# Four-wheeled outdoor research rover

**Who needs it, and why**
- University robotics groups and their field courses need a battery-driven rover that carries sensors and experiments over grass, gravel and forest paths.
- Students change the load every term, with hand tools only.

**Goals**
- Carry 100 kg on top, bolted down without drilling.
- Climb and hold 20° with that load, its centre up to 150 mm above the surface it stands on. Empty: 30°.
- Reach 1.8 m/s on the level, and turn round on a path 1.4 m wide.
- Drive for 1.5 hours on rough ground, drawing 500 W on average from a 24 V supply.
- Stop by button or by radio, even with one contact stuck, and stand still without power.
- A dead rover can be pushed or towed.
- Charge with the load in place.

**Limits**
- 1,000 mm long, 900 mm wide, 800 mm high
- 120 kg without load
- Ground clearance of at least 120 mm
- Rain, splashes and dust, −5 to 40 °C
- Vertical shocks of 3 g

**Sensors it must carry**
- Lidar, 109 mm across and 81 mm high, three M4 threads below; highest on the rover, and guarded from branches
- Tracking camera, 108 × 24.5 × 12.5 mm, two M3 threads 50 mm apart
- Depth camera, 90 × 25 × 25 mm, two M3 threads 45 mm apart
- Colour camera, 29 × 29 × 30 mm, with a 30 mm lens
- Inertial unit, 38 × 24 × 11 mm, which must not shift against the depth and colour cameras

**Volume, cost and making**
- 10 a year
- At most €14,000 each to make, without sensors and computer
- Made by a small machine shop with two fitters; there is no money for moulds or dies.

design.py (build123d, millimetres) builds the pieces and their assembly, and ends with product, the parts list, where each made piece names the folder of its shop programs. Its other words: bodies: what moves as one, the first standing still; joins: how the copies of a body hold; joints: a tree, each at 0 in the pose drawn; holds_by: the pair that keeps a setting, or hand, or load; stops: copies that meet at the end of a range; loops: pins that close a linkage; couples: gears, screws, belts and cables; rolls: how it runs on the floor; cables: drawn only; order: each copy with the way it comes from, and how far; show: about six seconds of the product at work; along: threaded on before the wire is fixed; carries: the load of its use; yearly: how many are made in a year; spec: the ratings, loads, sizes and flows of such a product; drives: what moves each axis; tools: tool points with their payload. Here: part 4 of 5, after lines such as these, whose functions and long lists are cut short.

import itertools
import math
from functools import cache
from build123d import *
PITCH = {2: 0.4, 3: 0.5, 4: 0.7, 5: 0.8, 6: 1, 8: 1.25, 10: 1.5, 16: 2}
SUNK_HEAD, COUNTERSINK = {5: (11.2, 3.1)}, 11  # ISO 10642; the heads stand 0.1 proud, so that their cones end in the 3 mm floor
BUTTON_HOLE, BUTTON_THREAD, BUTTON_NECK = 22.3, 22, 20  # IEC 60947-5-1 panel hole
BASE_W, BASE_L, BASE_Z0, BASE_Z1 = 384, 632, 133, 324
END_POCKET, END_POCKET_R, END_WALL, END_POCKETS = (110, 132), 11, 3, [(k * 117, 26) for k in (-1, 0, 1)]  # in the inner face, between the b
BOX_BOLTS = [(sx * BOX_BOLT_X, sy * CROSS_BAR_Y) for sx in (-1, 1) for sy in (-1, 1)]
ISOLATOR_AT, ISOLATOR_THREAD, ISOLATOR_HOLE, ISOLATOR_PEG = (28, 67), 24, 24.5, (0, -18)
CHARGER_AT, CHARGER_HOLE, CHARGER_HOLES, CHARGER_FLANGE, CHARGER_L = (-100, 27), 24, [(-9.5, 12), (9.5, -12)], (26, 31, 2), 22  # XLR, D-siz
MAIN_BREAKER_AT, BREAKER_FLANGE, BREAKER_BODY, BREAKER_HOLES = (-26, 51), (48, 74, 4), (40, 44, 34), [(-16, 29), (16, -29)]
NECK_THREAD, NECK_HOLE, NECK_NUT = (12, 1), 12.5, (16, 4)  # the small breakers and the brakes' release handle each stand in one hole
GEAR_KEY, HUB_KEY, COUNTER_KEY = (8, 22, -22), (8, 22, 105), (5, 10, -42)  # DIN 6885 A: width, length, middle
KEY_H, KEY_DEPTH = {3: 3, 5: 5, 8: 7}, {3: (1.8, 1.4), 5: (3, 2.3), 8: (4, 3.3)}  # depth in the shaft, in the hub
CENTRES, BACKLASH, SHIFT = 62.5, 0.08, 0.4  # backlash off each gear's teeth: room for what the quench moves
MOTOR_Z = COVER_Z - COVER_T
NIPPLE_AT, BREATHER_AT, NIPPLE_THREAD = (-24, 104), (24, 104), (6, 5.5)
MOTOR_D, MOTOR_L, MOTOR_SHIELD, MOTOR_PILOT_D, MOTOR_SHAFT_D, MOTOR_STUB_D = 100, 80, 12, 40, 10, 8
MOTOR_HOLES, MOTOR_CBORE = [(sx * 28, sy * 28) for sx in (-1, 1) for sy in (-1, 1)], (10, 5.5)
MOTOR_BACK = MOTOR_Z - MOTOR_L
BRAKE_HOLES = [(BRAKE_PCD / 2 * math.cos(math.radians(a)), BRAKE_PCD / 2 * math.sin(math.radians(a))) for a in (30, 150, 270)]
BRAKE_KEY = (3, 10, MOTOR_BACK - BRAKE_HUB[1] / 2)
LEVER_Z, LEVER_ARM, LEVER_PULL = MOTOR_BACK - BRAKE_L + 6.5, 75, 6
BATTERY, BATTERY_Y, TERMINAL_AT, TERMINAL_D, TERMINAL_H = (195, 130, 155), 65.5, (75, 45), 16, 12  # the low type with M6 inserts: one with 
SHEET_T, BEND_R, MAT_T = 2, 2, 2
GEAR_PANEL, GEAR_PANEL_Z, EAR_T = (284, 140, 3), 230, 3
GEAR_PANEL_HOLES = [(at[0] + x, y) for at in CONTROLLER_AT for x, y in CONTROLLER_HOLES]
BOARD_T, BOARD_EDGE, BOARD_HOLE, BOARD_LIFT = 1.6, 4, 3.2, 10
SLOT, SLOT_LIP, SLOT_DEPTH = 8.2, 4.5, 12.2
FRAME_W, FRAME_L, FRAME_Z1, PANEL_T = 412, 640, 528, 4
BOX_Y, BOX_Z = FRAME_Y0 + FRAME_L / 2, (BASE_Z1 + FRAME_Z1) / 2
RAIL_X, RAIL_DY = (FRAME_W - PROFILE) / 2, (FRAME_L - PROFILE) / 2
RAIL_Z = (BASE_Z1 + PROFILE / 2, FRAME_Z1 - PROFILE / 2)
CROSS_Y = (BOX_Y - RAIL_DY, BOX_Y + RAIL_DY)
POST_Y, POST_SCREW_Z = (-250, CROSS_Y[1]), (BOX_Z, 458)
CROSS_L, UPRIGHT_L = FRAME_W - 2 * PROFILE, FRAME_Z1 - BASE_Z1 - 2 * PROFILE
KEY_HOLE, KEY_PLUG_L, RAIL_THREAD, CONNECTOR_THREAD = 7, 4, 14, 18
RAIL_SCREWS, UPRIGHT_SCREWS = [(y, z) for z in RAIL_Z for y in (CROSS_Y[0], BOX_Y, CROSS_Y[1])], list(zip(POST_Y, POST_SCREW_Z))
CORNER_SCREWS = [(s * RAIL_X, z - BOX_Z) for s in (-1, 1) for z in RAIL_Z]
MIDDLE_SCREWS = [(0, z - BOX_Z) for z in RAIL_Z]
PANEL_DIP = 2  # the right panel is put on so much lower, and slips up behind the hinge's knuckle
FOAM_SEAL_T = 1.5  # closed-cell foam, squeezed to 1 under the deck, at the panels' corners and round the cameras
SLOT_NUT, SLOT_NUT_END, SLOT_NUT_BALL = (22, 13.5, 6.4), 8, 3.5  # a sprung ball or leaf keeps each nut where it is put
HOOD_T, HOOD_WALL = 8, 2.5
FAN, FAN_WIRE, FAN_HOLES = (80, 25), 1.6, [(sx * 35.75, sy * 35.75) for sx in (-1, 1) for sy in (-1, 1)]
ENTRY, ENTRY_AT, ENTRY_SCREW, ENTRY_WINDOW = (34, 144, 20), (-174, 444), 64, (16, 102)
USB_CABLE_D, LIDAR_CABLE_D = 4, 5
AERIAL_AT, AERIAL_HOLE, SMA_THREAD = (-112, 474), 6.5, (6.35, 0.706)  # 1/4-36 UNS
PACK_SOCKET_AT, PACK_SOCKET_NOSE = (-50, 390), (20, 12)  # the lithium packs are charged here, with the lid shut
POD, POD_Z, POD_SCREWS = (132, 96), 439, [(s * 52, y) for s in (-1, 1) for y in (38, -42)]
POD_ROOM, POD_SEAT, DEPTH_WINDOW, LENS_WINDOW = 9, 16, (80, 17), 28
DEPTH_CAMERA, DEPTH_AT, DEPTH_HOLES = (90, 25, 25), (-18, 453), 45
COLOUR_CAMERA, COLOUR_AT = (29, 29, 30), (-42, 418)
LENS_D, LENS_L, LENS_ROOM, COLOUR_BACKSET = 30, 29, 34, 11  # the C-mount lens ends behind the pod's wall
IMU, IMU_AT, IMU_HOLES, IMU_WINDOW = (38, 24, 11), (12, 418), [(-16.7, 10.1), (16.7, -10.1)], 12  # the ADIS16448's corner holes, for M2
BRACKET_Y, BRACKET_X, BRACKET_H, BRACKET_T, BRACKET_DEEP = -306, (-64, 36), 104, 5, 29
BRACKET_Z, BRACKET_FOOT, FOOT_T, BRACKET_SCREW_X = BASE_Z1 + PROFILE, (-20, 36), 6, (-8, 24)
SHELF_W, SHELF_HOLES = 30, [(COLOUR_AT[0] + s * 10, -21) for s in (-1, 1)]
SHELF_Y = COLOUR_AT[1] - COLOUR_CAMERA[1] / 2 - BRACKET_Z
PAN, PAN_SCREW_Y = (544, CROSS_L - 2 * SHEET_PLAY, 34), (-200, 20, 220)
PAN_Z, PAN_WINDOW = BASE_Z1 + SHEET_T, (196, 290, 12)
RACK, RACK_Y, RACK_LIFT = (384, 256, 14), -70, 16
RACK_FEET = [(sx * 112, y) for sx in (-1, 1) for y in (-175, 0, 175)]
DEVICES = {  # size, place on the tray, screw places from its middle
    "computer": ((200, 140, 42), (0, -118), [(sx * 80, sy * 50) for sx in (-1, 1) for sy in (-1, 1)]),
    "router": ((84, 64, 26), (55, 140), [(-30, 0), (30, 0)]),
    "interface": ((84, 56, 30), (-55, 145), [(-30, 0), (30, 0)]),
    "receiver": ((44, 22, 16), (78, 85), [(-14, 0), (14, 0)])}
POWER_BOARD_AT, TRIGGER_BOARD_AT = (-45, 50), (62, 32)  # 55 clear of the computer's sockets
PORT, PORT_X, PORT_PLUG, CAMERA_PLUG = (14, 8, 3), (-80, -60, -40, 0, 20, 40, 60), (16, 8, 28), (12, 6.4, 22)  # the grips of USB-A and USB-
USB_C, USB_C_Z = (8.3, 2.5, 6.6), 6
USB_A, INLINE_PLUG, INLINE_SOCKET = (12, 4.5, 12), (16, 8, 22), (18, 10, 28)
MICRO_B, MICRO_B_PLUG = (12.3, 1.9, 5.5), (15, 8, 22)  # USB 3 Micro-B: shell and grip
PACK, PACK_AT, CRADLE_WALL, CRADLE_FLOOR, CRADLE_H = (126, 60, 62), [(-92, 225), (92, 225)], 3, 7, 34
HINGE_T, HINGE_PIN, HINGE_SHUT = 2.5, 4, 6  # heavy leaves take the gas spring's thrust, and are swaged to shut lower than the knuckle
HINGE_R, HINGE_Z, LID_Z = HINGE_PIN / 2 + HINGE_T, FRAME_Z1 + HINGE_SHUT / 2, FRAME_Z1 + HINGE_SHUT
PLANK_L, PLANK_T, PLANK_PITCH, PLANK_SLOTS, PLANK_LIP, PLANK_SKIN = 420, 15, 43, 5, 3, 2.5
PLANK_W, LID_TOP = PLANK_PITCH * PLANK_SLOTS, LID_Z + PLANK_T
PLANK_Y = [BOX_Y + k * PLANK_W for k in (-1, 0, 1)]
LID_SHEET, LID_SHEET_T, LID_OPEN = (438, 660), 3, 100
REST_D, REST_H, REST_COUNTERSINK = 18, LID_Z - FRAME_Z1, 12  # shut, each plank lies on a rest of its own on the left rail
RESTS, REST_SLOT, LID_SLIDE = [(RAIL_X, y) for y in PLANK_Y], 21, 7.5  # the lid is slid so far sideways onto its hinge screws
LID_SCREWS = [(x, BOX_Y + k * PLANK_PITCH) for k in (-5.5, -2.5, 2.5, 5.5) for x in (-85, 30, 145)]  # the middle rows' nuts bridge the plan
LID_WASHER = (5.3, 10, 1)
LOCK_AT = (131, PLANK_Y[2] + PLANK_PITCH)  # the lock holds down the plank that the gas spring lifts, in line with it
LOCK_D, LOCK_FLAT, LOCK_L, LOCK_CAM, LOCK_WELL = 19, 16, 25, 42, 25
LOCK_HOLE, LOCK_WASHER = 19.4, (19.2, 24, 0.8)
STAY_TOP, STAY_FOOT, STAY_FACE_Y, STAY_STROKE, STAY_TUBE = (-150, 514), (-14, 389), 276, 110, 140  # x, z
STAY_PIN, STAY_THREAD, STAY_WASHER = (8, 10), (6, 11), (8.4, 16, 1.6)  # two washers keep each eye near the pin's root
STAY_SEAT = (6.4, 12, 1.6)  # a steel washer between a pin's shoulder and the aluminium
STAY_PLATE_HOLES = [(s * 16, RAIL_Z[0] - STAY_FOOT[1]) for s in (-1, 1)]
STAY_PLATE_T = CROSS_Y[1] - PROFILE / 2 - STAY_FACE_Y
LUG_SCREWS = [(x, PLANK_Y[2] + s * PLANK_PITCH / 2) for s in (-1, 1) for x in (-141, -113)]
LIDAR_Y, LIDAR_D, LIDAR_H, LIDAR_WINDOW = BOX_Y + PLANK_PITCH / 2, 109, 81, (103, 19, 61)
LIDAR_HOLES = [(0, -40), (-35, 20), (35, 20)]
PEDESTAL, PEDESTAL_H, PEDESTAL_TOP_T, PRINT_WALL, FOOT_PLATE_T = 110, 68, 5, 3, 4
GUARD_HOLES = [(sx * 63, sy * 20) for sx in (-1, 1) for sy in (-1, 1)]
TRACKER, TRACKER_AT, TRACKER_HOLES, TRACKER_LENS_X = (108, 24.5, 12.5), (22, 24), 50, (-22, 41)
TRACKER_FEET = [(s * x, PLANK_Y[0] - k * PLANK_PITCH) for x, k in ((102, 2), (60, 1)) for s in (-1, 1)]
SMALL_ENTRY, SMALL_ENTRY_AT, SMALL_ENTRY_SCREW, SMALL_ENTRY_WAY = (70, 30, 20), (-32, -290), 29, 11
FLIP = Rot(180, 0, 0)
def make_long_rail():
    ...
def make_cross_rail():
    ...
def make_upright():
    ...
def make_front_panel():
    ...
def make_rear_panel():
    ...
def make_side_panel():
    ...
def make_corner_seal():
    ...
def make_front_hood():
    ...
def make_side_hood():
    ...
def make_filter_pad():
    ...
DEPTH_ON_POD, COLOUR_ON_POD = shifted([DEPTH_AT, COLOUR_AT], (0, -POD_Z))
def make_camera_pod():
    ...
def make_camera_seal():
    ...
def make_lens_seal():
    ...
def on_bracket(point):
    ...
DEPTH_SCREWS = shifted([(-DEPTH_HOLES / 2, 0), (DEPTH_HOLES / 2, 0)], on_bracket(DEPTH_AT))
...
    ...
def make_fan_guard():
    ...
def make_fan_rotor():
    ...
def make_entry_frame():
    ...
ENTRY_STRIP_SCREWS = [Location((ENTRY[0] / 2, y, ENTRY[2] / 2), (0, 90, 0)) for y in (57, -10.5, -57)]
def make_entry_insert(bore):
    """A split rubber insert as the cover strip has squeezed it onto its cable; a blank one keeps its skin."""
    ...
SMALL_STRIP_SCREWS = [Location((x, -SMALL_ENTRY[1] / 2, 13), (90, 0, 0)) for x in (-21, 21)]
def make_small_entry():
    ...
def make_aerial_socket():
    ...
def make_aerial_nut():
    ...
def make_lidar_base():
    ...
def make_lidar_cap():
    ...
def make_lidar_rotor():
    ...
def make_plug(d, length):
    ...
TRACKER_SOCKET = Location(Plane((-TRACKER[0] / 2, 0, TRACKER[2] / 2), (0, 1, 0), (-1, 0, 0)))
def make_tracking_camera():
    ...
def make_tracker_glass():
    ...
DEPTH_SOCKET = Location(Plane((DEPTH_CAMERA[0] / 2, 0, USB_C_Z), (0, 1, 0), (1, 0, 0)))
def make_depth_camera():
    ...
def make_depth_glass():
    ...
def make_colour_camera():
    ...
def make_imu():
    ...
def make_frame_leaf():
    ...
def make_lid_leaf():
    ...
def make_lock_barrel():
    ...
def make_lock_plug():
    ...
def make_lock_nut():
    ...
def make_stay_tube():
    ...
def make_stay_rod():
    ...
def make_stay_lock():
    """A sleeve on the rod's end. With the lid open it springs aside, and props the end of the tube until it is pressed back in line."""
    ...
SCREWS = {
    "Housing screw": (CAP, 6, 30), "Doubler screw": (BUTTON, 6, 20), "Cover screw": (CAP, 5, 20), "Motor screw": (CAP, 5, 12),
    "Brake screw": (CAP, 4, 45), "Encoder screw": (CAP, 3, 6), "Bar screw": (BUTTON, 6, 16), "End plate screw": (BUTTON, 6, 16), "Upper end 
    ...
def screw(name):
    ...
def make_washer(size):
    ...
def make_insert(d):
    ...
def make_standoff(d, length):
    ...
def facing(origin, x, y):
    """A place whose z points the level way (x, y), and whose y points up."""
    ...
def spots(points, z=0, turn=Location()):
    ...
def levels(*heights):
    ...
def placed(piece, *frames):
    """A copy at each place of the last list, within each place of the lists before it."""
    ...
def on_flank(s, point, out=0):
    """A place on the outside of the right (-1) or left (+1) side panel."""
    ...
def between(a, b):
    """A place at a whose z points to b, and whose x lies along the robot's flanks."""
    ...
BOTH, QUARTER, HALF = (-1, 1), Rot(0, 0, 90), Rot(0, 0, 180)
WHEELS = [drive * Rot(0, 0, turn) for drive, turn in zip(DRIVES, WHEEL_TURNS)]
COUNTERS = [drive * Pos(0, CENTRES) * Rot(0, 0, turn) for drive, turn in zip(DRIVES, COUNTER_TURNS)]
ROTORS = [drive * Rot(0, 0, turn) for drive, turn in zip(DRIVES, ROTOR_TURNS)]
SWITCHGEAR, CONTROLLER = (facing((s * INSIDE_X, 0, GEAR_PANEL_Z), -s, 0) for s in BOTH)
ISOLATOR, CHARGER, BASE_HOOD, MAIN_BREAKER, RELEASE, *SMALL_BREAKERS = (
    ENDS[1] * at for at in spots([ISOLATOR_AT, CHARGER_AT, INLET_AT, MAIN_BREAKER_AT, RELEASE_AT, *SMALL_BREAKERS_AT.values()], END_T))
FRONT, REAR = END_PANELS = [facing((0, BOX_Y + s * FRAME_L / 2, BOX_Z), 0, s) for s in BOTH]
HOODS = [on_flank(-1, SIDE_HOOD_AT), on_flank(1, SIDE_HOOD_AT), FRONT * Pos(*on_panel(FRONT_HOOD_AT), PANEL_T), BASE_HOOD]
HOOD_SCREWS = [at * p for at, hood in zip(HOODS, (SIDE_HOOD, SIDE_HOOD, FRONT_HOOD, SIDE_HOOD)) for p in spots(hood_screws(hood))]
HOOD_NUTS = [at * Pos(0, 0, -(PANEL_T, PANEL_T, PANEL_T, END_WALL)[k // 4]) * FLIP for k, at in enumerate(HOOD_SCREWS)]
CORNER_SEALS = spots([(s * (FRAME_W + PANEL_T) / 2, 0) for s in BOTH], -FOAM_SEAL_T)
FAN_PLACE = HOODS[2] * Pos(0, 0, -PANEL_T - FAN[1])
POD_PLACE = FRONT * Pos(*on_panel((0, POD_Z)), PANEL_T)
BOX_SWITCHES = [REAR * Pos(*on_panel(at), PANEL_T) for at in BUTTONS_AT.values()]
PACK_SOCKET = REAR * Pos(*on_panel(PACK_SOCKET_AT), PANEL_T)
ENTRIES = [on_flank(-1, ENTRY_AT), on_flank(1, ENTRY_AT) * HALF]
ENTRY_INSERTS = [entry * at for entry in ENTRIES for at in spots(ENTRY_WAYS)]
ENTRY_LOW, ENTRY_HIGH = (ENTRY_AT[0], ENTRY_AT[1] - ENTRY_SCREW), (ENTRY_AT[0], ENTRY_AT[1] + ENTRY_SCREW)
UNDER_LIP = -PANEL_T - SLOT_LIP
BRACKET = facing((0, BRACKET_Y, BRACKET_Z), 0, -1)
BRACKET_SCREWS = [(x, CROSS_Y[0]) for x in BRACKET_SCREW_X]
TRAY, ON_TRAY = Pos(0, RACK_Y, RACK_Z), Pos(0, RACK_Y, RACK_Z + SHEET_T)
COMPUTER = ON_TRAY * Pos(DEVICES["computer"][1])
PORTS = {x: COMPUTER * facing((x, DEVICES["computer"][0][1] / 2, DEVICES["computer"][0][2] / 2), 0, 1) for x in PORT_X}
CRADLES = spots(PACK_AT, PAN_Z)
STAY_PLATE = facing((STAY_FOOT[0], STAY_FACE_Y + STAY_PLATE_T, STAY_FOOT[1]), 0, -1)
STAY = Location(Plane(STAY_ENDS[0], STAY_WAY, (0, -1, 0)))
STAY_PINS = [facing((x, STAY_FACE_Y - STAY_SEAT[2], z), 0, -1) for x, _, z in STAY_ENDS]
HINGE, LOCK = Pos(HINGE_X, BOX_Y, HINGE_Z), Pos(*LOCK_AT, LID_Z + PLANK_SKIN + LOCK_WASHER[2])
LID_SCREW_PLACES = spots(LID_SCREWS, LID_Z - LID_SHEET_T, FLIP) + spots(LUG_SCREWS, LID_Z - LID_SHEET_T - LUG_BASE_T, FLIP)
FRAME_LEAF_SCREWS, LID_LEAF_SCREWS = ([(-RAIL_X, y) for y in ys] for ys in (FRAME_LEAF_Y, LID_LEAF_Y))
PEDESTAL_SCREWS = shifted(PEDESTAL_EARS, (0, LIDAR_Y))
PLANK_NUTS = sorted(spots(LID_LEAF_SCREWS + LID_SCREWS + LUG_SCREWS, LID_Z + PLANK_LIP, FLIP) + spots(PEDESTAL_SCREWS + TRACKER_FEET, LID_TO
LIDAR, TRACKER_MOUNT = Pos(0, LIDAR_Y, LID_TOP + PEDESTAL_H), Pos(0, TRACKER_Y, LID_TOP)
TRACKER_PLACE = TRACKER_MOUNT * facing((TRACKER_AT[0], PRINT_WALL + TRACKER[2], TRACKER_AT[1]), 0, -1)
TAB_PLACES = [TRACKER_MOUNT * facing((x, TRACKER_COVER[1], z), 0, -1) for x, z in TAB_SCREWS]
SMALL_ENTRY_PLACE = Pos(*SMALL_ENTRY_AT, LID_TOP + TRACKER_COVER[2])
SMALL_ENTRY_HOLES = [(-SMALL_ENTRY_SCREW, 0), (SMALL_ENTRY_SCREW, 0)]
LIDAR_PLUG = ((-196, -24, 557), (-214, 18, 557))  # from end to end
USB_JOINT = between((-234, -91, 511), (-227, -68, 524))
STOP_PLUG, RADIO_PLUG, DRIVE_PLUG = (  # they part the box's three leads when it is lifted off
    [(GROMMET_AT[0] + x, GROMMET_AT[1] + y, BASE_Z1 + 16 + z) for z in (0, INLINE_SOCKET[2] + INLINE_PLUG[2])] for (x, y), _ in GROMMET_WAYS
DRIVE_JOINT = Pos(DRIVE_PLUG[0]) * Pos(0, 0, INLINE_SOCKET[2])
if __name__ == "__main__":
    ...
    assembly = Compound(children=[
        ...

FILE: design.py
        *placed(screw("Controller screw"), [SWITCHGEAR, CONTROLLER], spots(GEAR_PANEL_HOLES, GEAR_PANEL[2])),  # Controller screw, thread lock
        ISOLATOR * make_isolator_body(),  # Isolator body-1
        ISOLATOR * make_isolator_key(),  # Isolator knob-1
        ISOLATOR * make_isolator_nut(),  # Isolator nut-1
        CHARGER * make_charge_socket(),  # Charge socket body-1
        CHARGER * make_charge_cap(),  # Charge socket cap-1
        *placed(screw("Charge socket screw"), CHARGER, spots(CHARGER_HOLES, CHARGER_FLANGE[2])),  # Charge socket screw, thread lock
        MAIN_BREAKER * make_main_breaker(),  # Main breaker-1
        *placed(screw("Breaker screw"), MAIN_BREAKER, spots(BREAKER_HOLES, BREAKER_FLANGE[2])),  # Breaker screw
        *placed(make_locknut(4), MAIN_BREAKER, spots(BREAKER_HOLES, -END_WALL, FLIP)),  # Breaker nut
        SMALL_BREAKERS[0] * make_small_breaker(),  # Stop circuit breaker-1
        SMALL_BREAKERS[1] * make_small_breaker(),  # Charge breaker-1
        *placed(make_breaker_boot(), SMALL_BREAKERS),  # Breaker boot
        RELEASE * make_release_bush(),  # Brake release bush-1
        RELEASE * make_release_handle(),  # Brake release handle-1
        RELEASE * make_neck_nut(),  # Brake release nut-1

        *placed(make_long_rail(), [Pos(s * RAIL_X, BOX_Y, z) for s in BOTH for z in RAIL_Z], Rot(-90, 0, 0)),  # Long rail
        *placed(make_cross_rail(), [Pos(0, y, z) for y in CROSS_Y for z in RAIL_Z], Rot(0, 90, 0)),  # Cross rail
        *placed(make_upright(), [Pos(s * RAIL_X, y, BOX_Z) for s in BOTH for y in POST_Y]),  # Upright
        *placed(screw("Cross rail screw"), [facing((s * (CROSS_L / 2 + SLOT_LIP), y, z), s, 0) for y in CROSS_Y for z in RAIL_Z for s in BOTH]),  # Cross rail screw, thread lock
        *placed(screw("Upright screw"), [Pos(s * RAIL_X, y, BOX_Z) for s in BOTH for y in POST_Y], [FLIP, Location()], levels(UPRIGHT_L / 2 + SLOT_LIP)),  # Upright screw, thread lock
        *placed(make_pin(KEY_HOLE, -KEY_PLUG_L, 0), [Pos(s * RAIL_X, y, FRAME_Z1 - SLOT_DEPTH) for s in BOTH for y in POST_Y]),  # Key hole plug
        FRONT * make_front_panel(),  # Front panel-1
        REAR * make_rear_panel(),  # Rear panel-1
        *placed(make_side_panel(), [facing((x, BOX_Y, BOX_Z), 1, 0) for x in (-FRAME_W / 2 - PANEL_T, FRAME_W / 2)]),  # Side panel
        *placed(make_corner_seal(), END_PANELS, CORNER_SEALS),  # Corner seal
        *placed(screw("Corner screw"), END_PANELS, spots(CORNER_SCREWS, PANEL_T)),  # Corner screw, nylon patch
        *placed(screw("End panel screw"), END_PANELS, spots(MIDDLE_SCREWS, PANEL_T)),  # End panel screw, nylon patch
        *placed(make_slot_nut(6), END_PANELS, spots(MIDDLE_SCREWS, -SLOT_LIP)),  # End panel nut
        *placed(screw("Side panel screw"), [on_flank(s, at) for s in BOTH for at in RAIL_SCREWS + UPRIGHT_SCREWS]),  # Side panel screw, nylon patch
        *placed(make_slot_nut(6), [on_flank(s, at, UNDER_LIP) for s in BOTH for at in RAIL_SCREWS]),  # Rail nut
        *placed(make_slot_nut(6), [on_flank(s, at, UNDER_LIP) for s in BOTH for at in UPRIGHT_SCREWS], QUARTER),  # Upright nut
        HOODS[2] * make_front_hood(),  # Front hood-1
        *placed(make_side_hood(), [*HOODS[:2], BASE_HOOD]),  # Side hood
        *placed(make_filter_pad(), HOODS),  # Filter pad
        *placed(screw("Hood screw"), HOOD_SCREWS, levels(HOOD_T)),  # Hood screw
        *placed(make_locknut(4), HOOD_NUTS),  # Hood nut
        FAN_PLACE * make_fan_frame(),  # Fan frame-1
        FAN_PLACE * make_fan_rotor(),  # Fan rotor-1
        FAN_PLACE * make_fan_guard(),  # Fan guard-1
        *placed(screw("Fan screw"), FAN_PLACE, spots(FAN_HOLES, -FAN_WIRE, FLIP)),  # Fan screw, nylon patch
        *placed(make_insert(4), HOODS[2], spots(FAN_HOLES, 0, FLIP)),  # Fan insert
        POD_PLACE * make_camera_pod(),  # Camera pod-1
        POD_PLACE * Pos(*DEPTH_ON_POD, POD_SEAT - FOAM_SEAL_T) * make_camera_seal(),  # Camera seal-1
        POD_PLACE * Pos(*COLOUR_ON_POD, POD_ROOM - FOAM_SEAL_T) * make_lens_seal(),  # Lens seal-1
        *placed(make_insert(3), POD_PLACE, spots(POD_SCREWS, 0, FLIP)),  # Pod insert
        *placed(screw("Pod screw"), POD_PLACE, spots(POD_SCREWS, -PANEL_T, FLIP)),  # Pod screw, nylon patch
        *placed(make_entry_frame(), ENTRIES),  # Cable entry frame
        ENTRY_INSERTS[0] * make_entry_insert(USB_CABLE_D),  # USB cable grommet-1
        ENTRY_INSERTS[1] * make_entry_insert(LIDAR_CABLE_D),  # Lidar cable grommet-1
        *placed(make_entry_insert(0), ENTRY_INSERTS[2:]),  # Cable entry blank
        *placed(screw("Entry strip screw"), ENTRIES, ENTRY_STRIP_SCREWS),  # Entry strip screw
        *placed(screw("Entry screw"), [on_flank(s, at, ENTRY[2] - 4) for s in BOTH for at in (ENTRY_LOW, ENTRY_HIGH)]),  # Entry screw, nylon patch
        *placed(make_locknut(5), [on_flank(s, ENTRY_LOW, -PANEL_T) for s in BOTH], FLIP),  # Entry locknut
        *placed(make_slot_nut(5), [on_flank(s, ENTRY_HIGH, UNDER_LIP) for s in BOTH]),  # Entry nut
        *placed(make_aerial_socket(), [on_flank(s, AERIAL_AT) for s in BOTH]),  # Aerial socket
        *placed(make_aerial_nut(), [on_flank(s, AERIAL_AT, -PANEL_T) for s in BOTH], FLIP),  # Aerial nut
        BOX_SWITCHES[0] * make_switch_barrel(),  # Emergency stop body-1
        BOX_SWITCHES[0] * make_stop_head(),  # Emergency stop head-1
        BOX_SWITCHES[0] * Pos(0, 0, -PANEL_T) * FLIP * make_switch_nut(),  # Emergency stop nut-1
        BOX_SWITCHES[0] * make_contact_block(),  # Emergency stop contacts-1
        BOX_SWITCHES[1] * make_switch_barrel(),  # Reset button body-1
        BOX_SWITCHES[1] * make_button_cap(),  # Reset button cap-1
        BOX_SWITCHES[1] * Pos(0, 0, -PANEL_T) * FLIP * make_switch_nut(),  # Reset button nut-1
        BOX_SWITCHES[1] * make_contact_block(),  # Reset button contacts-1
        BOX_SWITCHES[2] * make_switch_barrel(),  # Box switch body-1
        BOX_SWITCHES[2] * make_switch_knob(),  # Box switch knob-1
        BOX_SWITCHES[2] * Pos(0, 0, -PANEL_T) * FLIP * make_switch_nut(),  # Box switch nut-1
        BOX_SWITCHES[2] * make_contact_block(),  # Box switch contacts-1
        PACK_SOCKET * make_pack_socket(),  # Pack charge socket body-1
        PACK_SOCKET * make_pack_socket_cap(),  # Pack charge socket cap-1
        PACK_SOCKET * Pos(0, 0, -PANEL_T) * FLIP * make_switch_nut(),  # Pack charge socket nut-1

        BRACKET * make_sensor_bracket(),  # Sensor bracket-1
        *placed(screw("Bracket screw"), spots(BRACKET_SCREWS, BRACKET_Z + FOOT_T)),  # Bracket screw, thread lock
        *placed(make_slot_nut(6), spots(BRACKET_SCREWS, BRACKET_Z - SLOT_LIP)),  # Bracket nut
        BRACKET * Pos(on_bracket(DEPTH_AT)) * make_depth_camera(),  # Depth camera-1
        BRACKET * Pos(on_bracket(DEPTH_AT)) * make_depth_glass(),  # Depth camera window-1
        BRACKET * Pos(on_bracket(DEPTH_AT)) * DEPTH_SOCKET * make_moulded_plug(USB_C, CAMERA_PLUG),  # Depth camera plug-1
        *placed(screw("Depth camera screw"), BRACKET, spots(DEPTH_SCREWS, -BRACKET_T, FLIP)),  # Depth camera screw, thread lock
        BRACKET * Pos(*on_bracket(COLOUR_AT), -COLOUR_BACKSET) * make_colour_camera(),  # Colour camera-1
        *placed(screw("Colour camera screw"), BRACKET, [Pos(x, SHELF_Y - BRACKET_T, z) for x, z in SHELF_HOLES], Rot(90, 0, 0)),  # Colour camera screw, thread lock
        BRACKET * Pos(*on_bracket(IMU_AT), -BRACKET_T - IMU[2]) * make_imu(),  # IMU-1
        *placed(screw("IMU screw"), BRACKET, spots(IMU_SCREWS, -BRACKET_T - IMU[2], FLIP)),  # IMU screw, thread lock

        Pos(0, BOX_Y, BASE_Z1) * make_box_floor(),  # Box floor-1
        *placed(screw("Box floor screw"), [facing((s * (PAN[1] / 2 - SHEET_T), y, RAIL_Z[0]), -s, 0) for s in BOTH for y in PAN_SCREW_Y]),  # Box floor screw, thread lock
        *placed(make_slot_nut(6), [facing((s * (CROSS_L / 2 + SLOT_LIP), y, RAIL_Z[0]), -s, 0) for s in BOTH for y in PAN_SCREW_Y]),  # Box floor nut
        *placed(screw("Box bolt"), spots(BOX_BOLTS, PAN_Z)),  # Box bolt, thread lock
        *placed(make_standoff(4, RACK_LIFT), spots(RACK_STANDOFFS, BASE_Z1)),  # Tray standoff
        TRAY * make_equipment_tray(),  # Equipment tray-1
        *placed(screw("Tray screw"), ON_TRAY, spots(RACK_FEET)),  # Tray screw, thread lock
        COMPUTER * make_device("computer"),  # Computer-1
        *placed(make_moulded_plug(PORT, PORT_PLUG), list(PORTS.values())),  # Computer plug
        ON_TRAY * Pos(DEVICES["router"][1]) * make_device("router"),  # Router-1
        ON_TRAY * Pos(DEVICES["interface"][1]) * make_device("interface"),  # Lidar interface-1
        ON_TRAY * Pos(DEVICES["receiver"][1]) * make_device("receiver"),  # Radio receiver-1
        *placed(screw("Device screw"), TRAY, spots(DEVICE_SCREWS, 0, FLIP)),  # Device screw, thread lock
        TRAY * Pos(*POWER_BOARD_AT, BOARD_LIFT) * make_power_board(),  # Power board-1
        TRAY * Pos(*TRIGGER_BOARD_AT, BOARD_LIFT) * make_trigger_board(),  # Trigger board-1
        *placed(make_standoff(3, BOARD_LIFT), TRAY, spots(BOARD_FEET)),  # Board standoff
        *placed(screw("Board screw"), TRAY, spots(BOARD_FEET, BOARD_LIFT + BOARD_T)),  # Board screw, nylon patch
        *placed(make_pack_cradle(), CRADLES),  # Pack cradle
        *placed(make_pack(), CRADLES, levels(CRADLE_FLOOR)),  # Lithium pack
        *placed(make_strap(), CRADLES),  # Pack strap
        *placed(make_pin(4, 0, 12), spots(CRADLE_STUDS, BASE_Z1)),  # Cradle stud
        *placed(make_locknut(4), spots(CRADLE_STUDS, PAN_Z + FOOT_PLATE_T)),  # Cradle nut

        Pos(0, BOX_Y, FRAME_Z1) * make_lid_gasket(),  # Lid gasket-1
        *placed(make_lid_rest(), spots(RESTS, FRAME_Z1)),  # Lid rest
        *placed(screw("Rest screw"), spots(RESTS, LID_Z - (REST_COUNTERSINK - SUNK_HEAD[5][0]) / 2)),  # Rest screw, thread lock
        *placed(make_slot_nut(5), spots(RESTS, FRAME_Z1 - SLOT_LIP, QUARTER)),  # Rest nut
        HINGE * make_frame_leaf(),  # Hinge frame leaf-1
        HINGE * make_lid_leaf(),  # Hinge lid leaf-1
        *placed(screw("Frame leaf screw"), spots(FRAME_LEAF_SCREWS, FRAME_Z1 + HINGE_T)),  # Frame leaf screw, thread lock

        *placed(make_slot_nut(5), spots(FRAME_LEAF_SCREWS, FRAME_Z1 - SLOT_LIP, QUARTER)),  # Frame leaf nut
        *placed(screw("Lid leaf screw"), spots(LID_LEAF_SCREWS, LID_Z - HINGE_T, FLIP)),  # Lid leaf screw, thread lock
        *placed(make_lid_plank(), [Pos(0, y, LID_Z) for y in PLANK_Y[:2]]),  # Lid plank
        Pos(0, PLANK_Y[2], LID_Z) * make_lock_plank(),  # Lock plank-1
        *placed(make_plank_nut(), PLANK_NUTS),  # Plank nut
        Pos(0, BOX_Y, LID_Z - LID_SHEET_T) * make_lid_sheet(),  # Lid sheet-1
        *placed(make_washer(LID_WASHER), LID_SCREW_PLACES),  # Sealing washer
        *placed(screw("Lid screw"), LID_SCREW_PLACES[:len(LID_SCREWS)], levels(LID_WASHER[2])),  # Lid screw, nylon patch
        LOCK * FLIP * make_washer(LOCK_WASHER),  # Cam lock sealing washer-1
        LOCK * make_lock_barrel(),  # Cam lock barrel-1
        LOCK * make_lock_plug(),  # Cam lock plug-1
        Pos(*LOCK_AT, LID_Z - LID_SHEET_T) * FLIP * make_lock_nut(),  # Cam lock nut-1
        Pos(STAY_TOP[0], STAY_FACE_Y, STAY_TOP[1]) * make_stay_lug(),  # Stay lug-1
        *placed(screw("Lug screw"), LID_SCREW_PLACES[len(LID_SCREWS):], levels(LID_WASHER[2])),  # Lug screw, nylon patch
        STAY_PLATE * make_stay_plate(),  # Stay plate-1
        *placed(screw("Stay plate screw"), STAY_PLATE, spots(STAY_PLATE_HOLES, STAY_PLATE_T)),  # Stay plate screw, thread lock
        *placed(make_slot_nut(6), STAY_PLATE, spots(STAY_PLATE_HOLES, -SLOT_LIP)),  # Stay plate nut
        STAY * make_stay_tube(),  # Gas spring tube-1
        STAY * make_stay_rod(),  # Gas spring rod-1
        STAY * make_stay_lock(),  # Gas spring locking sleeve-1
        *placed(make_washer(STAY_WASHER), STAY_PINS, levels(*[STAY_PIN[1] - k * STAY_WASHER[2] for k in (2, 1)])),  # Stay washer
        *placed(make_washer(STAY_SEAT), STAY_PINS, FLIP),  # Stay seat washer
        *placed(make_shoulder_screw(), STAY_PINS),  # Stay pin, thread lock

        Pos(0, LIDAR_Y, LID_TOP) * make_lidar_pedestal(),  # Lidar pedestal-1
        *placed(screw("Pedestal screw"), spots(PEDESTAL_SCREWS, LID_TOP + FOOT_PLATE_T)),  # Pedestal screw, nylon patch
        LIDAR * make_lidar_base(),  # Lidar base-1
        LIDAR * make_sleeve(LIDAR_WINDOW[0] - 5, *LIDAR_WINDOW),  # Lidar window-1
        LIDAR * make_lidar_cap(),  # Lidar cap-1
        LIDAR * make_lidar_rotor(),  # Lidar rotor-1
        LIDAR * make_lidar_guard(),  # Lidar guard-1
        *placed(make_insert(4), LIDAR, spots(GUARD_HOLES, 0, FLIP)),  # Guard insert
        *placed(screw("Lidar screw"), LIDAR, spots(LIDAR_HOLES + GUARD_HOLES, -PEDESTAL_TOP_T, FLIP)),  # Lidar screw, nylon patch
        TRACKER_MOUNT * make_tracker_mount(),  # Tracker mount-1
        TRACKER_MOUNT * make_tracker_cover(),  # Tracker cover-1
        TRACKER_MOUNT * Pos(0, 0, FOOT_PLATE_T) * make_tracker_gusset(),  # Tracker gusset-1
        TRACKER_PLACE * make_tracking_camera(),  # Tracking camera-1
        TRACKER_PLACE * make_tracker_glass(),  # Tracking camera window-1
        TRACKER_PLACE * TRACKER_SOCKET * make_moulded_plug(MICRO_B, MICRO_B_PLUG),  # Tracking camera plug-1
        *placed(screw("Tracker screw"), TRACKER_MOUNT, [facing((x, TRACKER_SCREW_Y, z), 0, 1) for x, z in TRACKER_SCREWS]),  # Tracker screw, nylon patch
        *placed(make_insert(4), TAB_PLACES),  # Tab insert
        *placed(screw("Tab screw"), TAB_PLACES, levels(PRINT_WALL)),  # Tab screw, nylon patch
        Pos(*TRACKER_FEET[0], LID_TOP + FOOT_PLATE_T + PRINT_WALL) * screw("Gusset screw"),  # Gusset screw, nylon patch-1
        *placed(screw("Tracker foot screw"), spots(TRACKER_FEET[1:], LID_TOP + FOOT_PLATE_T)),  # Tracker foot screw, nylon patch
        SMALL_ENTRY_PLACE * make_small_entry(),  # Small cable entry-1
        *placed(make_insert(3), SMALL_ENTRY_PLACE, spots(SMALL_ENTRY_HOLES)),  # Small entry insert
        *placed(screw("Small entry screw"), SMALL_ENTRY_PLACE, spots(SMALL_ENTRY_HOLES, SMALL_ENTRY[2] - 6)),  # Small entry screw, nylon patch
        *placed(screw("Small strip screw"), SMALL_ENTRY_PLACE, SMALL_STRIP_SCREWS),  # Small strip screw
        between(*LIDAR_PLUG) * make_plug(15, math.dist(*LIDAR_PLUG)),  # Lidar plug-1
        USB_JOINT * make_moulded_plug(USB_A, INLINE_PLUG),  # USB plug-1
        USB_JOINT * make_inline_socket(),  # USB socket-1
        between(*STOP_PLUG) * make_plug(15, math.dist(*STOP_PLUG)),  # Stop loop plug-1
        between(*RADIO_PLUG) * make_plug(12, math.dist(*RADIO_PLUG)),  # Radio plug-1
        DRIVE_JOINT * make_moulded_plug(USB_A, INLINE_PLUG),  # Drive plug-1
        DRIVE_JOINT * make_inline_socket(),  # Drive socket-1
    ])


# ---- The product
# Screws that clamp plastics have a nylon patch (DIN 267-28), as liquid thread lock cracks acrylic. On the panels they get
# 0.4 N m (M6) or 0.8 N m (M8) more than the patch's drag, which keeps the acrylic under 10 MPa.
# The screws of the hoods and the main breaker have locknuts, those of the batteries conical washers, and the entry frames come with their own.
PATCHED = ["Side panel screw", "Corner screw", "End panel screw", "Fan screw", "Pod screw", "Entry screw", "Lid screw", "Lug screw", "Pedestal screw", "Lidar screw",
           "Tracker foot screw", "Gusset screw", "Tracker screw", "Tab screw", "Small entry screw", "Encoder screw", "Board screw", "Stop board screw"]
PLAIN = ["Hood screw", "Breaker screw", "Entry strip screw", "Small strip screw", "Terminal screw"]
LOCKS = {name: "nylon patch" if name in PATCHED else "thread lock" for name in (*SCREWS, "Wheel bolt", "Stay pin") if name not in PLAIN}


def with_lock(name):
    return f"{name}, {LOCKS[name]}" if name in LOCKS else name


def copies(name, count=1, k=0):
    """The names in the k-th run of so many copies."""
    return [f"{with_lock(name)}-{k * count + n + 1}" for n in range(count)]


def firsts(*names):
    return [copies(name)[0] for name in names]


def unit(name, material, finish, grams, threads=(), **more):
    return {"bought": name, "material": material, "finish": finish, "grams": grams, **({"threads": list(threads)} if threads else {}), **more}


def thread(d, start, end, male=False, pitch=None):
    return {"male": male, "d": d, "pitch": pitch or PITCH[d], "from": list(start), "to": list(end)}


def tapped(points, d, z0, z1):
    return [thread(d, (x, y, z0), (x, y, z1)) for x, y in points]


def tapped_at(places, d, depth):
    return [thread(d, at.position, (at * Pos(0, 0, -depth)).position) for at in places]


def slot_nut(d, kind="drop-in with ball"):
    return unit(f"T-slot nut for profile, slot 8, M{d}, {kind}, steel", "mild steel", "zinc steel", 13.8, tapped([(0, 0)], d, 1.2, -SLOT_NUT[2]))


def key(size):
    width, length, _ = size
    return unit(f"parallel key DIN6885 A {width} x {KEY_H[width]} x {length}, steel C45", "steel C45", "bright steel", round(width * KEY_H[width] * length * 0.0073, 1))


def device(name, bought, finish, grams):
    return unit(bought, "aluminium", finish, grams, tapped(DEVICES[name][2], 4, 0, 7))


def cap_thread(male):
    return thread(PACK_SOCKET_NOSE[0], (0, 0, 4), (0, 0, PACK_SOCKET_NOSE[1]), male, 1)


def panel_barrel(name, bought, threads=()):
    return {f"{name} body": unit(bought, "PA6", "black plastic", 14, [thread(BUTTON_THREAD, (0, 0, 5 - BUTTON_NECK), (0, 0, 0), True, 1.5), *threads]),
            f"{name} nut": unit(bought, "PA6", "grey plastic", 4, [thread(BUTTON_THREAD, (0, 0, 0), (0, 0, 5), False, 1.5)])}


def panel_switch(name, bought, top, colour):
    return {**panel_barrel(name, bought), f"{name} {top}": unit(bought, "PA6", f"{colour} plastic", 10), f"{name} contacts": unit(bought, "PA6", "grey plastic", 30)}


def neck(end):
    return [thread(NECK_THREAD[0], (0, 0, -END_WALL), (0, 0, end), True, NECK_THREAD[1])]


def small_breaker(amps):
    return unit(f"push-to-reset thermal circuit breaker {amps} A 50 V DC, M12 x 1 neck, 6.3 mm tabs", "PA6", "black plastic", 18, neck(NECK_NUT[1]))


MADE = {  # material and finish: pieces
    ("aluminium 6061-T6", "aluminium"): [
        "Front plate", "Rear plate", "End bar", "Cross bar", "Battery post", "Bearing housing", "Gear case", "Gear cover", "Encoder adapter",
        "Switchgear panel", "Stay plate", "Stay lug", "Inner sleeve", "Outer sleeve", "Lid rest"],
    ("aluminium 6061-T6", "#1b1c1e anodised"): ["Side plate", "Doubler", "Sensor bracket"],
    ("aluminium 5052-H32", "aluminium"): ["Floor", "Deck", "Battery tray", "Battery clamp", "Box floor", "Equipment tray"],
    ("aluminium 6063-T6", "aluminium"): ["Long rail", "Cross rail", "Upright", "Lid plank", "Lock plank"],
    ("alloy steel 42CrMo4", "zinc steel"): ["Axle"],
    ("case-hardening steel 16MnCr5", "bright steel"): ["Output gear", "Countershaft", "Counter gear", "Motor pinion"],
    ("steel C45", "zinc steel"): ["Hub"],
    ("acrylic", "#ecebe6 plastic"): ["Front panel", "Rear panel", "Side panel", "Lid sheet"],
    ("PA12", "#f3f2ed plastic"): ["Front hood", "Camera pod", "Lidar pedestal"],
    ("PA12", "#9a9b9d plastic"): ["Lidar guard", "Tracker mount", "Tracker cover"],
    ("PA12", "black plastic"): ["Side hood", "Pack cradle", "Tracker gusset"],
    ("rubber NBR", "black rubber"): ["Case gasket", "Battery mat"],
    ("foam", "dark grey foam"): ["Clamp pad", "Battery nest", "Filter pad", "Lid gasket", "Deck gasket", "Camera seal", "Lens seal"],
    ("foam", "#ecebe6 foam"): ["Corner seal"],
    ("FR4", "green plastic"): ["Power board", "Trigger board", "Stop board"]}
STANDARD = {
    "BEARING 6205": ["Axle bearing outer ring", "Axle bearing inner ring"], "BEARING 6001": ["Counter bearing outer ring", "Counter bearing inner ring"],
    "ISO2338 5x16": ["Dowel"], "ISO7089 M8": ["Stay washer"], "ISO7089 M6": ["Stay seat washer"],
    "NYLON M5": ["Sealing washer"], "ISO4017 M10x16": ["Wheel bolt"],
    "ISO7040 M16": ["Axle nut"], "ISO7040 M5": ["Entry locknut"], "ISO10511 M4": ["Hood nut", "Breaker nut", "Cradle nut", "Switchgear nut"], "STUD M4x12": ["Cradle stud", "Switchgear stud"],
    "STANDOFF M3x10": ["Stop board standoff", "Board standoff"], "STANDOFF M4x16": ["Tray standoff"],
    "INSERT M4x6": ["Fan insert", "Guard insert", "Tab insert"], "INSERT M3x6": ["Pod insert", "Small entry insert"]}
BLACK_SCREWS = ["End plate screw", "Tow point screw", "Bar screw", "Doubler screw"]
MOTOR = "brushed DC motor 24 V 500 W, 4000 rpm, 1.2 N m, 25 A, sealed and cross-drilled 10 mm shaft, with keyed rear shaft"
BRAKE = "spring-applied disc brake, 2 N m, coil 24 V 15 W, keyed 10 mm hub, 76 across and 32 long, with release lever and its switch"
RELEASE_UNIT = "Bowden pull cable with twist-lock T-handle (a friction brake on its rod), M12 x 1 panel bush"
PACK_CHARGE_UNIT = "sealed circular panel socket, 4 poles, 10 A, M22 x 1.5, with screw cap, IP67"
ENCODER_KIT = "capacitive quadrature encoder kit, 512 counts with index, 5 V, 8 mm bore"
ISOLATOR_UNIT, CHARGE_UNIT = "battery isolator switch with key, M8 studs, 200 A 48 V", "XLR charge socket, D size, 3 poles, 16 A, with sealing cap"
WHEEL = "tubeless turf wheel 16 x 6.50-8 on a steel rim, 4 bolts, 280 kg"
SCANNER = "RS-LiDAR-16 lidar scanner, 12 V 12 W, with its own motor and encoder"
ENTRY_UNIT = "split cable entry frame, 5 ways, with rubber inserts, IP54"
PIANO, CAM_LOCK = "piano hinge 74 x 2.5, pin 4, swaged, 600 long, aluminium 5052-H32, drilled", "cam lock 19 x 25, cam 42 with ramp, keyed alike"
GAS_SPRING, FAN_UNIT = f"gas spring 6/15 with 8.1 mm eyes, stroke {STAY_STROKE}, length 285, 250 N, with locking sleeve", "fan 80 x 80 x 25 with brushless motor, 12 V 2.2 W, 64 m3/h"
T265, D435 = "RealSense T265 tracking camera, USB 3, 5 V 1.5 W", "RealSense D435 depth camera, USB 3, 5 V 3.5 W"
AERIAL = "SMA bulkhead socket with stub aerial, 2.4 GHz"
NECK_NUT_THREAD = thread(NECK_THREAD[0], (0, 0, 0), (0, 0, NECK_NUT[1]), False, NECK_THREAD[1])
GREASE_THREAD = thread(NIPPLE_THREAD[0], (0, 0, 0), (0, 0, -NIPPLE_THREAD[1]), True)
BOUGHT = {
    "Motor stator": unit(MOTOR, "steel", "black paint", 1500, tapped(MOTOR_HOLES, 5, MOTOR_Z, MOTOR_Z - 10) + tapped(BRAKE_HOLES, 4, MOTOR_BACK, MOTOR_BACK + MOTOR_SHIELD - 1)),
    "Motor rotor": unit(MOTOR, "steel", "bright steel", 1000),
    "Brake": unit(BRAKE, "steel", "zinc steel", 597), "Brake disc": unit(BRAKE, "steel", "dark grey paint", 53), "Brake lever": unit(BRAKE, "steel", "zinc steel", 38),
    "Brake release bush": unit(RELEASE_UNIT, "brass", "nickel", 32, neck(8)), "Brake release handle": unit(RELEASE_UNIT, "steel", "yellow plastic", 24),
    "Brake release nut": unit(RELEASE_UNIT, "brass", "nickel", 4, [NECK_NUT_THREAD]),
    "Encoder": unit(ENCODER_KIT, "PC", "black plastic", 13), "Code wheel": unit(ENCODER_KIT, "aluminium", "aluminium", 3),
    "Pinion pin": unit("slotted spring pin ISO 8752 3 x 14, heavy duty, 6.32 kN", "spring steel", "oiled spring steel", 0.46),
    "Grease nipple": unit("grease nipple M6, DIN 71412 A, straight", "mild steel", "zinc steel", 3.1, [GREASE_THREAD]),
    "Breather": unit("sintered breather plug M6", "brass", "brass", 3, [GREASE_THREAD]),
    "Rim": unit(WHEEL, "mild steel", "#dfe3e4 paint", 1600), "Tyre": unit(WHEEL, "rubber", "black rubber", 2500), "Tyre valve": unit(WHEEL, "rubber", "black rubber", 10),
    "Bore circlip": unit("bore circlip DIN 472 52 x 2, groove 55 x 2.15", "spring steel", "blackened spring steel", 8.8),
    "Shaft circlip": unit("shaft circlip DIN 471 24 x 1.2, groove 22.9 x 1.3", "spring steel", "blackened spring steel", 1.8),
    "Axle washer": unit("heavy washer DIN 7349 M16, 17 x 40 x 6, 200 HV", "steel", "zinc steel", 48.5),
    "Shaft seal": unit("rotary shaft seal 30 x 47 x 7, type AS, nbr", "rubber", "black rubber", 15.8),
    "Gear key": key(GEAR_KEY), "Hub key": key(HUB_KEY), "Counter key": key(COUNTER_KEY), "Brake key": key(BRAKE_KEY),
    "Grommet": unit("rubber grommet, blind, for a 40 mm hole, 40 x 32, 1.5 mm panel", "rubber", "black rubber", 7.8, flexible=True),  # folded to go into its hole
    "Floor seal": unit("polyurethane adhesive sealant, gunned from the cartridge", "rubber", "dark grey rubber", 11),
    "Battery": unit("sealed lead-acid battery 12 V 35 Ah, 195 x 130 x 155, 167 over its M6 inserts", "ABS", "dark grey plastic", 10400,
                    tapped(TERMINALS, 6, BATTERY[2] + TERMINAL_H, BATTERY[2] + 2)),
    "Battery lug": unit("tubular cable lug 25 mm2, M6", "copper", "tin", 7),
    "Terminal washer": unit("conical lock washer DIN 6796 M6, 6.4 x 14 x 1.5", "spring steel", "zinc steel", 1.4),
    "Terminal cover": unit("push-on insulating boot for a 16 mm battery terminal and its lug", "rubber", "black rubber", 4),
    "Motor controller": unit("two-channel motor controller 24 V, 2 x 60 A, with a current limit, an encoder input and a brake output on each channel; "
                             "logic supply, enable, CAN, USB and radio inputs", "aluminium", "black paint", 500),
    "Contactor": unit("DC contactor 200 A, coil 24 V 3 W, with 1 NC auxiliary contact", "PA6", "black plastic", 400),
    "Main breaker": unit("thermal circuit breaker 120 A 48 V DC, breaks 3 kA, manual reset, for panel mounting, M6 studs, IP67", "PA6", "black plastic", 145),
    "Stop circuit breaker": small_breaker(5), "Charge breaker": small_breaker(15),
    "Breaker boot": unit("sealing boot with M12 x 1 nut, for a push-to-reset breaker", "brass", "dark grey rubber", 4, [NECK_NUT_THREAD]),
    "Return diode": unit("Schottky diode module 200 A 45 V, insulated base", "PA6", "black plastic", 30),
    "Precharge resistor": unit("aluminium-housed resistor 470 ohm 10 W", "aluminium", "aluminium", 10),
    "Isolator body": unit(ISOLATOR_UNIT, "PA6", "black plastic", 170, [thread(ISOLATOR_THREAD, (0, 0, -END_WALL), (0, 0, ISOLATOR_NECK), True, 1.5)]),
    "Isolator knob": unit(ISOLATOR_UNIT, "PA6", "red plastic", 15),
    "Isolator nut": unit(ISOLATOR_UNIT, "PA6", "black plastic", 4, [thread(ISOLATOR_THREAD, (0, 0, 0), (0, 0, 6), False, 1.5)]),
    "Charge socket body": unit(CHARGE_UNIT, "zinc", "black paint", 30), "Charge socket cap": unit(CHARGE_UNIT, "rubber", "black rubber", 2),
    **panel_switch("Emergency stop", "latching emergency stop switch 22 mm, red mushroom head, 2 NC", "head", "red"),
    **panel_switch("Reset button", "push button 22 mm, flush, 1 NO and 1 NC", "cap", "green"),
    **panel_switch("Box switch", "selector switch 22 mm, 1 NO, 10 A", "knob", "black"),
    **panel_barrel("Pack charge socket", PACK_CHARGE_UNIT, [cap_thread(male=True)]),
    "Pack charge socket cap": unit(PACK_CHARGE_UNIT, "PA6", "black plastic", 3, [cap_thread(male=False)]),
    **dict.fromkeys(["End panel nut", "Rail nut", "Upright nut", "Bracket nut", "Box floor nut", "Stay plate nut"], slot_nut(6)),
    **dict.fromkeys(["Entry nut", "Frame leaf nut", "Rest nut"], slot_nut(5)), "Plank nut": slot_nut(5, "with leaf spring"),
    "Key hole plug": unit("push-in sealing plug for a 7 mm hole, 4 long", "rubber", "black rubber", 0.2),  # keeps rain in the top slots out of the box
    "Fan frame": unit(FAN_UNIT, "PBT", "black plastic", 44), "Fan rotor": unit(FAN_UNIT, "PBT", "dark grey plastic", 30),
    "Fan guard": unit("wire finger guard for an 80 mm fan", "mild steel", "chrome", 14),
    "Cable entry frame": unit(ENTRY_UNIT, "PA6", "black plastic", 60, tapped_at(ENTRY_STRIP_SCREWS, 4, 8.8)),
    **dict.fromkeys(["USB cable grommet", "Lidar cable grommet"], unit(ENTRY_UNIT, "TPE", "#a4a6a6 rubber", 6)),
    "Cable entry blank": unit(ENTRY_UNIT, "TPE", "#a4a6a6 rubber", 7),
    "Small cable entry": unit("split cable entry frame, 2 ways, with grommet, IP54", "PA6", "black plastic", 40, tapped_at(SMALL_STRIP_SCREWS, 4, 10)),
    "Aerial socket": unit(AERIAL, "brass", "brass", 8, [thread(SMA_THREAD[0], (0, 0, -11), (0, 0, 0), True, SMA_THREAD[1])]),
    "Aerial nut": unit(AERIAL, "brass", "brass", 1, [thread(SMA_THREAD[0], (0, 0, 0), (0, 0, 3), False, SMA_THREAD[1])]),
    "Depth camera": unit(D435, "aluminium", "aluminium", 68, tapped([(s * DEPTH_HOLES / 2, 0) for s in BOTH], 3, 0, 4)),
    "Depth camera window": unit(D435, "glass", "#101614 plastic", 4),
    "Tracking camera": unit(T265, "aluminium", "#55575a paint", 57, tapped([(s * TRACKER_HOLES / 2, 0) for s in BOTH], 3, 0, 4)),
    "Tracking camera window": unit(T265, "glass", "#101214 plastic", 3),
    "Colour camera": unit("global-shutter colour camera with C-mount lens, USB 3, 5 V 3 W", "aluminium", "black paint", 90,
                          [thread(3, (x - COLOUR_AT[0], -COLOUR_CAMERA[1] / 2, z + COLOUR_BACKSET), (x - COLOUR_AT[0], 4.5 - COLOUR_CAMERA[1] / 2, z + COLOUR_BACKSET)) for x, z in SHELF_HOLES]),
    "IMU": unit("ADIS16448 inertial measurement unit, SPI, 3.3 V 0.3 W", "aluminium", "aluminium", 16),
    "Computer": device("computer", "embedded Linux computer 24 V 60 W, input 9 to 36 V", "dark grey paint", 900),
    "Router": device("router", "wireless router 12 V 6 W", "white plastic", 120),
    "Lidar interface": device("interface", "lidar interface box 12 V, Ethernet", "black paint", 130),
    "Radio receiver": device("receiver", "radio receiver with two separately driven stop relays, 2.4 GHz, 5 V", "black plastic", 20),
    "Lithium pack": unit("lithium-ion pack 22.2 V 8 Ah with protection circuit, thermistor and a charge lead of its own", "PVC", "blue plastic", 1000),
    "Lidar plug": unit("sealed inline plug and socket, 8 poles, on the lidar's cable", "PA6", "black plastic", 25),
    "USB plug": unit("moulded USB 3 type A plug, on the tracking camera's cable", "PVC", "#2f6fb5 plastic", 6),
    "USB socket": unit("moulded USB 3 type A socket, on the computer's extension cable", "PVC", "black plastic", 9),
    "Tracking camera plug": unit("moulded USB 3 Micro-B plug, on the tracking camera's cable", "PVC", "#2f6fb5 plastic", 4),
    "Stop loop plug": unit("latching inline plug and socket, 7 poles, in the stop loop", "PA6", "black plastic", 20),
    "Radio plug": unit("latching inline plug and socket, 4 poles, on the radio's lead", "PA6", "black plastic", 8),
    "Drive plug": unit("moulded USB type A plug, on the computer's lead", "PVC", "black plastic", 6),
    "Drive socket": unit("moulded USB type A socket, on the controllers' lead", "PVC", "black plastic", 9),
    "Computer plug": unit("moulded USB, network or supply plug, on its cable", "PVC", "black plastic", 6),
    "Depth camera plug": unit("moulded USB-C plug, on the depth camera's cable", "PVC", "black plastic", 3),
    "Pack strap": unit("hook-and-loop strap 20 x 300", "fabric", "black fabric", 8, flexible=True),
    "Hinge frame leaf": unit(PIANO, "aluminium", "aluminium", 185), "Hinge lid leaf": unit(PIANO, "aluminium", "aluminium", 165),
    "Cam lock barrel": unit(CAM_LOCK, "zinc", "chrome", 23, [thread(LOCK_D, (0, 0, 0), (0, 0, -LOCK_L), True, 1)]),
    "Cam lock plug": unit(CAM_LOCK, "zinc", "zinc steel", 30),
    "Cam lock nut": unit(CAM_LOCK, "mild steel", "zinc steel", 3, [thread(LOCK_D, (0, 0, 0), (0, 0, 3), False, 1)]),
    "Cam lock sealing washer": unit("nylon sealing washer 19.2 x 24 x 0.8", "PA6", "white plastic", 0.15),
    "Gas spring tube": unit(GAS_SPRING, "mild steel S235", "black paint", 75), "Gas spring rod": unit(GAS_SPRING, "steel C35", "chrome", 36),
    "Gas spring locking sleeve": unit(GAS_SPRING, "mild steel S235", "red paint", 52),
    "Stay pin": unit("shoulder screw 8 x 10, M6, ISO 7379, 12.9", "alloy steel 12.9", "blackened steel", 11, [thread(STAY_THREAD[0], (0, 0, 0), (0, 0, -STAY_THREAD[1]), True)]),
    "Lidar base": unit(SCANNER, "aluminium", "aluminium", 330, tapped(LIDAR_HOLES, 4, 0, 8)), "Lidar cap": unit(SCANNER, "aluminium", "aluminium", 120),
    "Lidar window": unit(SCANNER, "PC", "#0b3550 plastic", 40), "Lidar rotor": unit(SCANNER, "aluminium", "black paint", 380)}

# Bodies and joints
CORNERS = ["front right", "rear right", "front left", "rear left"]
ON_WHEEL = {"Axle": 1, "Axle bearing inner ring": 2, "Inner sleeve": 1, "Output gear": 1, "Gear key": 1, "Shaft circlip": 1, "Hub": 1, "Hub key": 1,
            "Axle washer": 1, "Axle nut": 1, "Rim": 1, "Tyre": 1, "Tyre valve": 1, "Wheel bolt": 4}
ON_COUNTERSHAFT = {"Countershaft": 1, "Counter gear": 1, "Counter key": 1, "Counter bearing inner ring": 2}
ON_ROTOR = {"Motor rotor": 1, "Motor pinion": 1, "Pinion pin": 1, "Brake key": 1, "Brake disc": 1, "Code wheel": 1}
ON_LID = {"Hinge lid leaf": 1, "Lid leaf screw": 6, "Lid plank": 2, "Lock plank": 1, "Plank nut": len(PLANK_NUTS), "Lid sheet": 1, "Lid screw": len(LID_SCREWS),
          "Sealing washer": len(LID_SCREW_PLACES), "Cam lock sealing washer": 1, "Cam lock barrel": 1, "Cam lock nut": 1,
          "Stay lug": 1, "Lug screw": len(LUG_SCREWS), "Stay pin": 1, "Stay washer": 2, "Stay seat washer": 1, "Lidar pedestal": 1, "Pedestal screw": 4, "Lidar base": 1,
          "Lidar window": 1, "Lidar cap": 1, "Lidar guard": 1, "Guard insert": 4, "Lidar screw": 7, "Tracker mount": 1, "Tracker cover": 1, "Tracker gusset": 1,
          "Tracking camera": 1, "Tracking camera window": 1, "Tracking camera plug": 1, "Tracker screw": 2, "Tab insert": 2, "Tab screw": 2, "Gusset screw": 1, "Tracker foot screw": 3,
          "Small cable entry": 1, "Small entry insert": 2, "Small entry screw": 2, "Small strip screw": 2, "Lidar plug": 1}
SHAFTS = {"wheel": (ON_WHEEL, 0), "countershaft": (ON_COUNTERSHAFT, CENTRES), "rotor": (ON_ROTOR, 0)}  # what each carries, and its height over the axle
WHEEL_RATED, WHEEL_PEAK, WHEEL_SPEED = 44, 81, 615  # 1.2 N m and 4000 rpm through 39:1, less 6%; the peak is the 45 A limit of each motor's own channel
PAYLOAD = 100
# Slopes, with the weight that moves onto the lower axle; a brake holds 78 N m at its wheel, and a tyre grips with 0.8 of its load.
#   The computer reads the tilt from the IMU, and drives no further onto a slope that is over the rating for the load.
# Stronger brakes would throw the loaded rover onto its nose in a stop: the front pair gives it 0.39 g, and it tips at 0.42 to 0.5 g.
LEVER_TURN = round(math.degrees(math.asin(LEVER_PULL / LEVER_ARM)), 1)


def carried(counts, k=0):
    return [copy for name, count in counts.items() for copy in copies(name, count, k)]


def hinge(name, on, moves, at, axis, **more):
    return {"name": name, "type": "hinge", "on": on, "moves": moves, "at": list(at), "axis": list(axis), **more}


def joined(how, name, count, to, of=1):
    """Joins so many copies of a piece to each copy of another."""
    return [[copy, f"{to}-{k + 1}", how] for k in range(of) for copy in copies(name, count, k)]


# Order of assembly
LEFT, RIGHT, BACK, AHEAD, ABOVE, BELOW = [1, 0, 0], [-1, 0, 0], [0, 1, 0], [0, -1, 0], [0, 0, 1], [0, 0, -1]
CLIP_LIFT, CLIP_SLIDE = 3.4, 12  # the axle's circlip is slid in between the axle's end and the counter gear, then pushed on


def put(names, way=None, travel=60):
    step = {"put": [names] if isinstance(names, str) else names}
    return {**step, "from": list(way), "travel": travel} if way else step


def group(name, steps, way=None, travel=60):
    """Builds something aside, then puts it in."""
    return [{"group": name, "steps": steps}, put(f"@{name}", way, travel)]


def radial(place):
    return list(place.x_axis.direction)


def drive_steps(k):
    """One wheel drive, built up on its side plate."""
    out, inward = (RIGHT, LEFT) if k < 2 else (LEFT, RIGHT)
    of = lambda name, count=1: copies(name, count, k)
    bearing = lambda name, n: [of(f"{name} bearing {ring} ring", 2)[n] for ring in ("inner", "outer")]
    spindle = [put(of("Axle")), put(bearing("Axle", 1), inward, 100), put(of("Inner sleeve"), inward, 90), put(of("Bearing housing"), out, 180),
               put(of("Outer sleeve"), inward, 90), put(bearing("Axle", 0), inward), put(of("Bore circlip"), inward), put(of("Shaft seal"), out, 110),
               {"put": of("Gear key"), "path": [[5 * v for v in radial(WHEELS[k])], [30 * v for v in inward]]}]
    gears = [put(of("Countershaft")), put(of("Counter key"), radial(COUNTERS[k])), put(of("Counter gear"), inward),
             put(bearing("Counter", 0), inward), put(bearing("Counter", 1), out),  # pressed on by their inner rings, with the shaft's other end on the anvil
             put(of("Output gear"), BELOW)]
    clip_way = [[CLIP_LIFT * v for v in inward], [CLIP_SLIDE * v for v in BELOW], [30 * v for v in inward]]
    motor = [put(of("Motor stator") + of("Motor rotor")), put(of("Motor pinion"), out), put(of("Pinion pin"), radial(ROTORS[k])),
             put(of("Gear cover"), out), put(of("Motor screw", 4), out), put(of("Grease nipple") + of("Breather"), inward),
             put(of("Brake key"), radial(ROTORS[k])), put(of("Brake") + of("Brake lever") + of("Brake disc"), inward, 80), put(of("Encoder adapter"), inward), put(of("Brake screw", 3), inward),
             put(of("Encoder") + of("Code wheel"), inward), put(of("Encoder screw", 2), inward)]
    return [put(of("Doubler"), out), *group(f"{CORNERS[k]} spindle", spindle, out),  # its spigot centres the case before any screw goes in
            *group(f"{CORNERS[k]} case", [put(of("Gear case")), put(of("Dowel", 2), inward)], inward),
            put(of("Housing screw", 6) + of("Doubler screw", 2), out),
            *group(f"{CORNERS[k]} gears", gears, inward),
            {"put": of("Shaft circlip"), "path": clip_way},  # the teeth are coated and the case is packed with grease before it is closed
            put(of("Case gasket"), inward), *group(f"{CORNERS[k]} motor", motor, inward), put(of("Cover screw", 4), inward)]


def wheel_steps(k):
    out = RIGHT if k < 2 else LEFT
    of = lambda name, count=1: copies(name, count, k)
    return [put(of("Hub key"), radial(WHEELS[k]), 20), put(of("Hub"), out), put(of("Axle washer"), out), put(of("Axle nut"), out),
            put(of("Rim") + of("Tyre") + of("Tyre valve"), out, 200), put(of("Wheel bolt", 4), out, 120)]


def switch_steps(name, top):
    return [put(firsts(f"{name} body", f"{name} {top}"), BACK), put(firsts(f"{name} nut"), AHEAD), put(firsts(f"{name} contacts"), AHEAD)]


def ladder_steps(k):
    """One side of the box's frame: all nuts but those at the corners slide into the slots first, and stay where their balls hold them."""
    (low, top), uprights, nuts = copies("Long rail", 2, k), copies("Upright", 2, k), copies("Rail nut", 6, k)
    slid = lambda names: [put(name, BACK, FRAME_L) for name in names]
    steps = [put(low), *slid([nuts[1], *copies("Box floor nut", 3, k)])]
    for n, upright in enumerate(uprights):
        bottom, head = copies("Upright screw", 2, 2 * k + n)
        steps += group(f"upright {k}{n}", [put(upright), put(copies("Upright nut", 2, k)[n], ABOVE, UPRIGHT_L), put(bottom, BELOW), put(head, ABOVE)], (AHEAD, BACK)[n], 100)
    steps += group(f"top rail {k}", [put(top), *slid([*copies("Entry nut", 1, k), nuts[4]])], BACK, FRAME_L + 20)
    return [*steps, put(copies("Key hole plug", 2, k), ABOVE), *slid(copies("Frame leaf nut", 6) if k == 0 else copies("Rest nut", 3))]


def cross_rail_steps(k, nuts=(), more=()):
    right, left = copies("Cross rail screw", 2, k)
    steps = [put(copies("Cross rail", 1, k)), *[put(nut, LEFT, CROSS_L) for nut in (*copies("End panel nut", 1, k), *nuts)], put(right, RIGHT), put(left, LEFT), *more]
    return group(f"cross rail {k}", steps, AHEAD if k < 2 else BACK, 80)


def hood_steps(k, hood, out, inward):
    return [put(copies("Filter pad", 1, k), out), hood, put(copies("Hood screw", 4, k), out), put(copies("Hood nut", 4, k), inward)]

def side_panel_steps(k):
    out, inward = (RIGHT, LEFT) if k == 0 else (LEFT, RIGHT)
    low, high = copies("Entry screw", 2, k)
    inserts = firsts("USB cable grommet", "Lidar cable grommet") + copies("Cable entry blank", 3) if k == 0 else copies("Cable entry blank", 8)[3:]
    strip = list((ENTRIES[k] * ENTRY_STRIP_SCREWS[0]).z_axis.direction)
    panel = [put(copies("Side panel", 1, k)), *hood_steps(k, put(copies("Side hood", 1, k), out), out, inward),
             *group(f"entry {k}", [put(copies("Cable entry frame", 1, k)), *[put(insert, out) for insert in inserts], put(copies("Entry strip screw", 3, k), strip)], out),
             put(low, out), put(copies("Entry locknut", 1, k), inward), put(copies("Aerial socket", 1, k), out), put(copies("Aerial nut", 1, k), inward)]
    built, straight_on = group(f"side panel {k}", panel, out)
    from_below = {"put": straight_on["put"], "path": [[0, 0, -PANEL_DIP], [-straight_on["travel"], 0, 0]]}
    return [built, from_below if k == 0 else straight_on, put(copies("Side panel screw", 8, k) + [high], out)]


def plank_nut_steps():
    """The nuts slide into the planks' slots from the left, the farthest first."""
    return [put(nut, LEFT, PLANK_L) for _, nut in sorted(zip((at.position.X for at in PLANK_NUTS), copies("Plank nut", len(PLANK_NUTS))))]


def stay_pin_steps(k):
    pin = [put(copies("Stay pin", 1, k)), *[put(washer, BACK, 30) for washer in copies("Stay washer", 2, k)[::-1]]]
    return [{"group": f"stay pin {k}", "steps": pin}, put(copies("Stay seat washer", 1, k), (BELOW, LEFT)[k], 30),
            {"put": [f"@stay pin {k}"], "path": [[0, -30, 0]] if k == 0 else [[0, -30, 0], [0, 0, 60], [-220, 0, 0]]}]
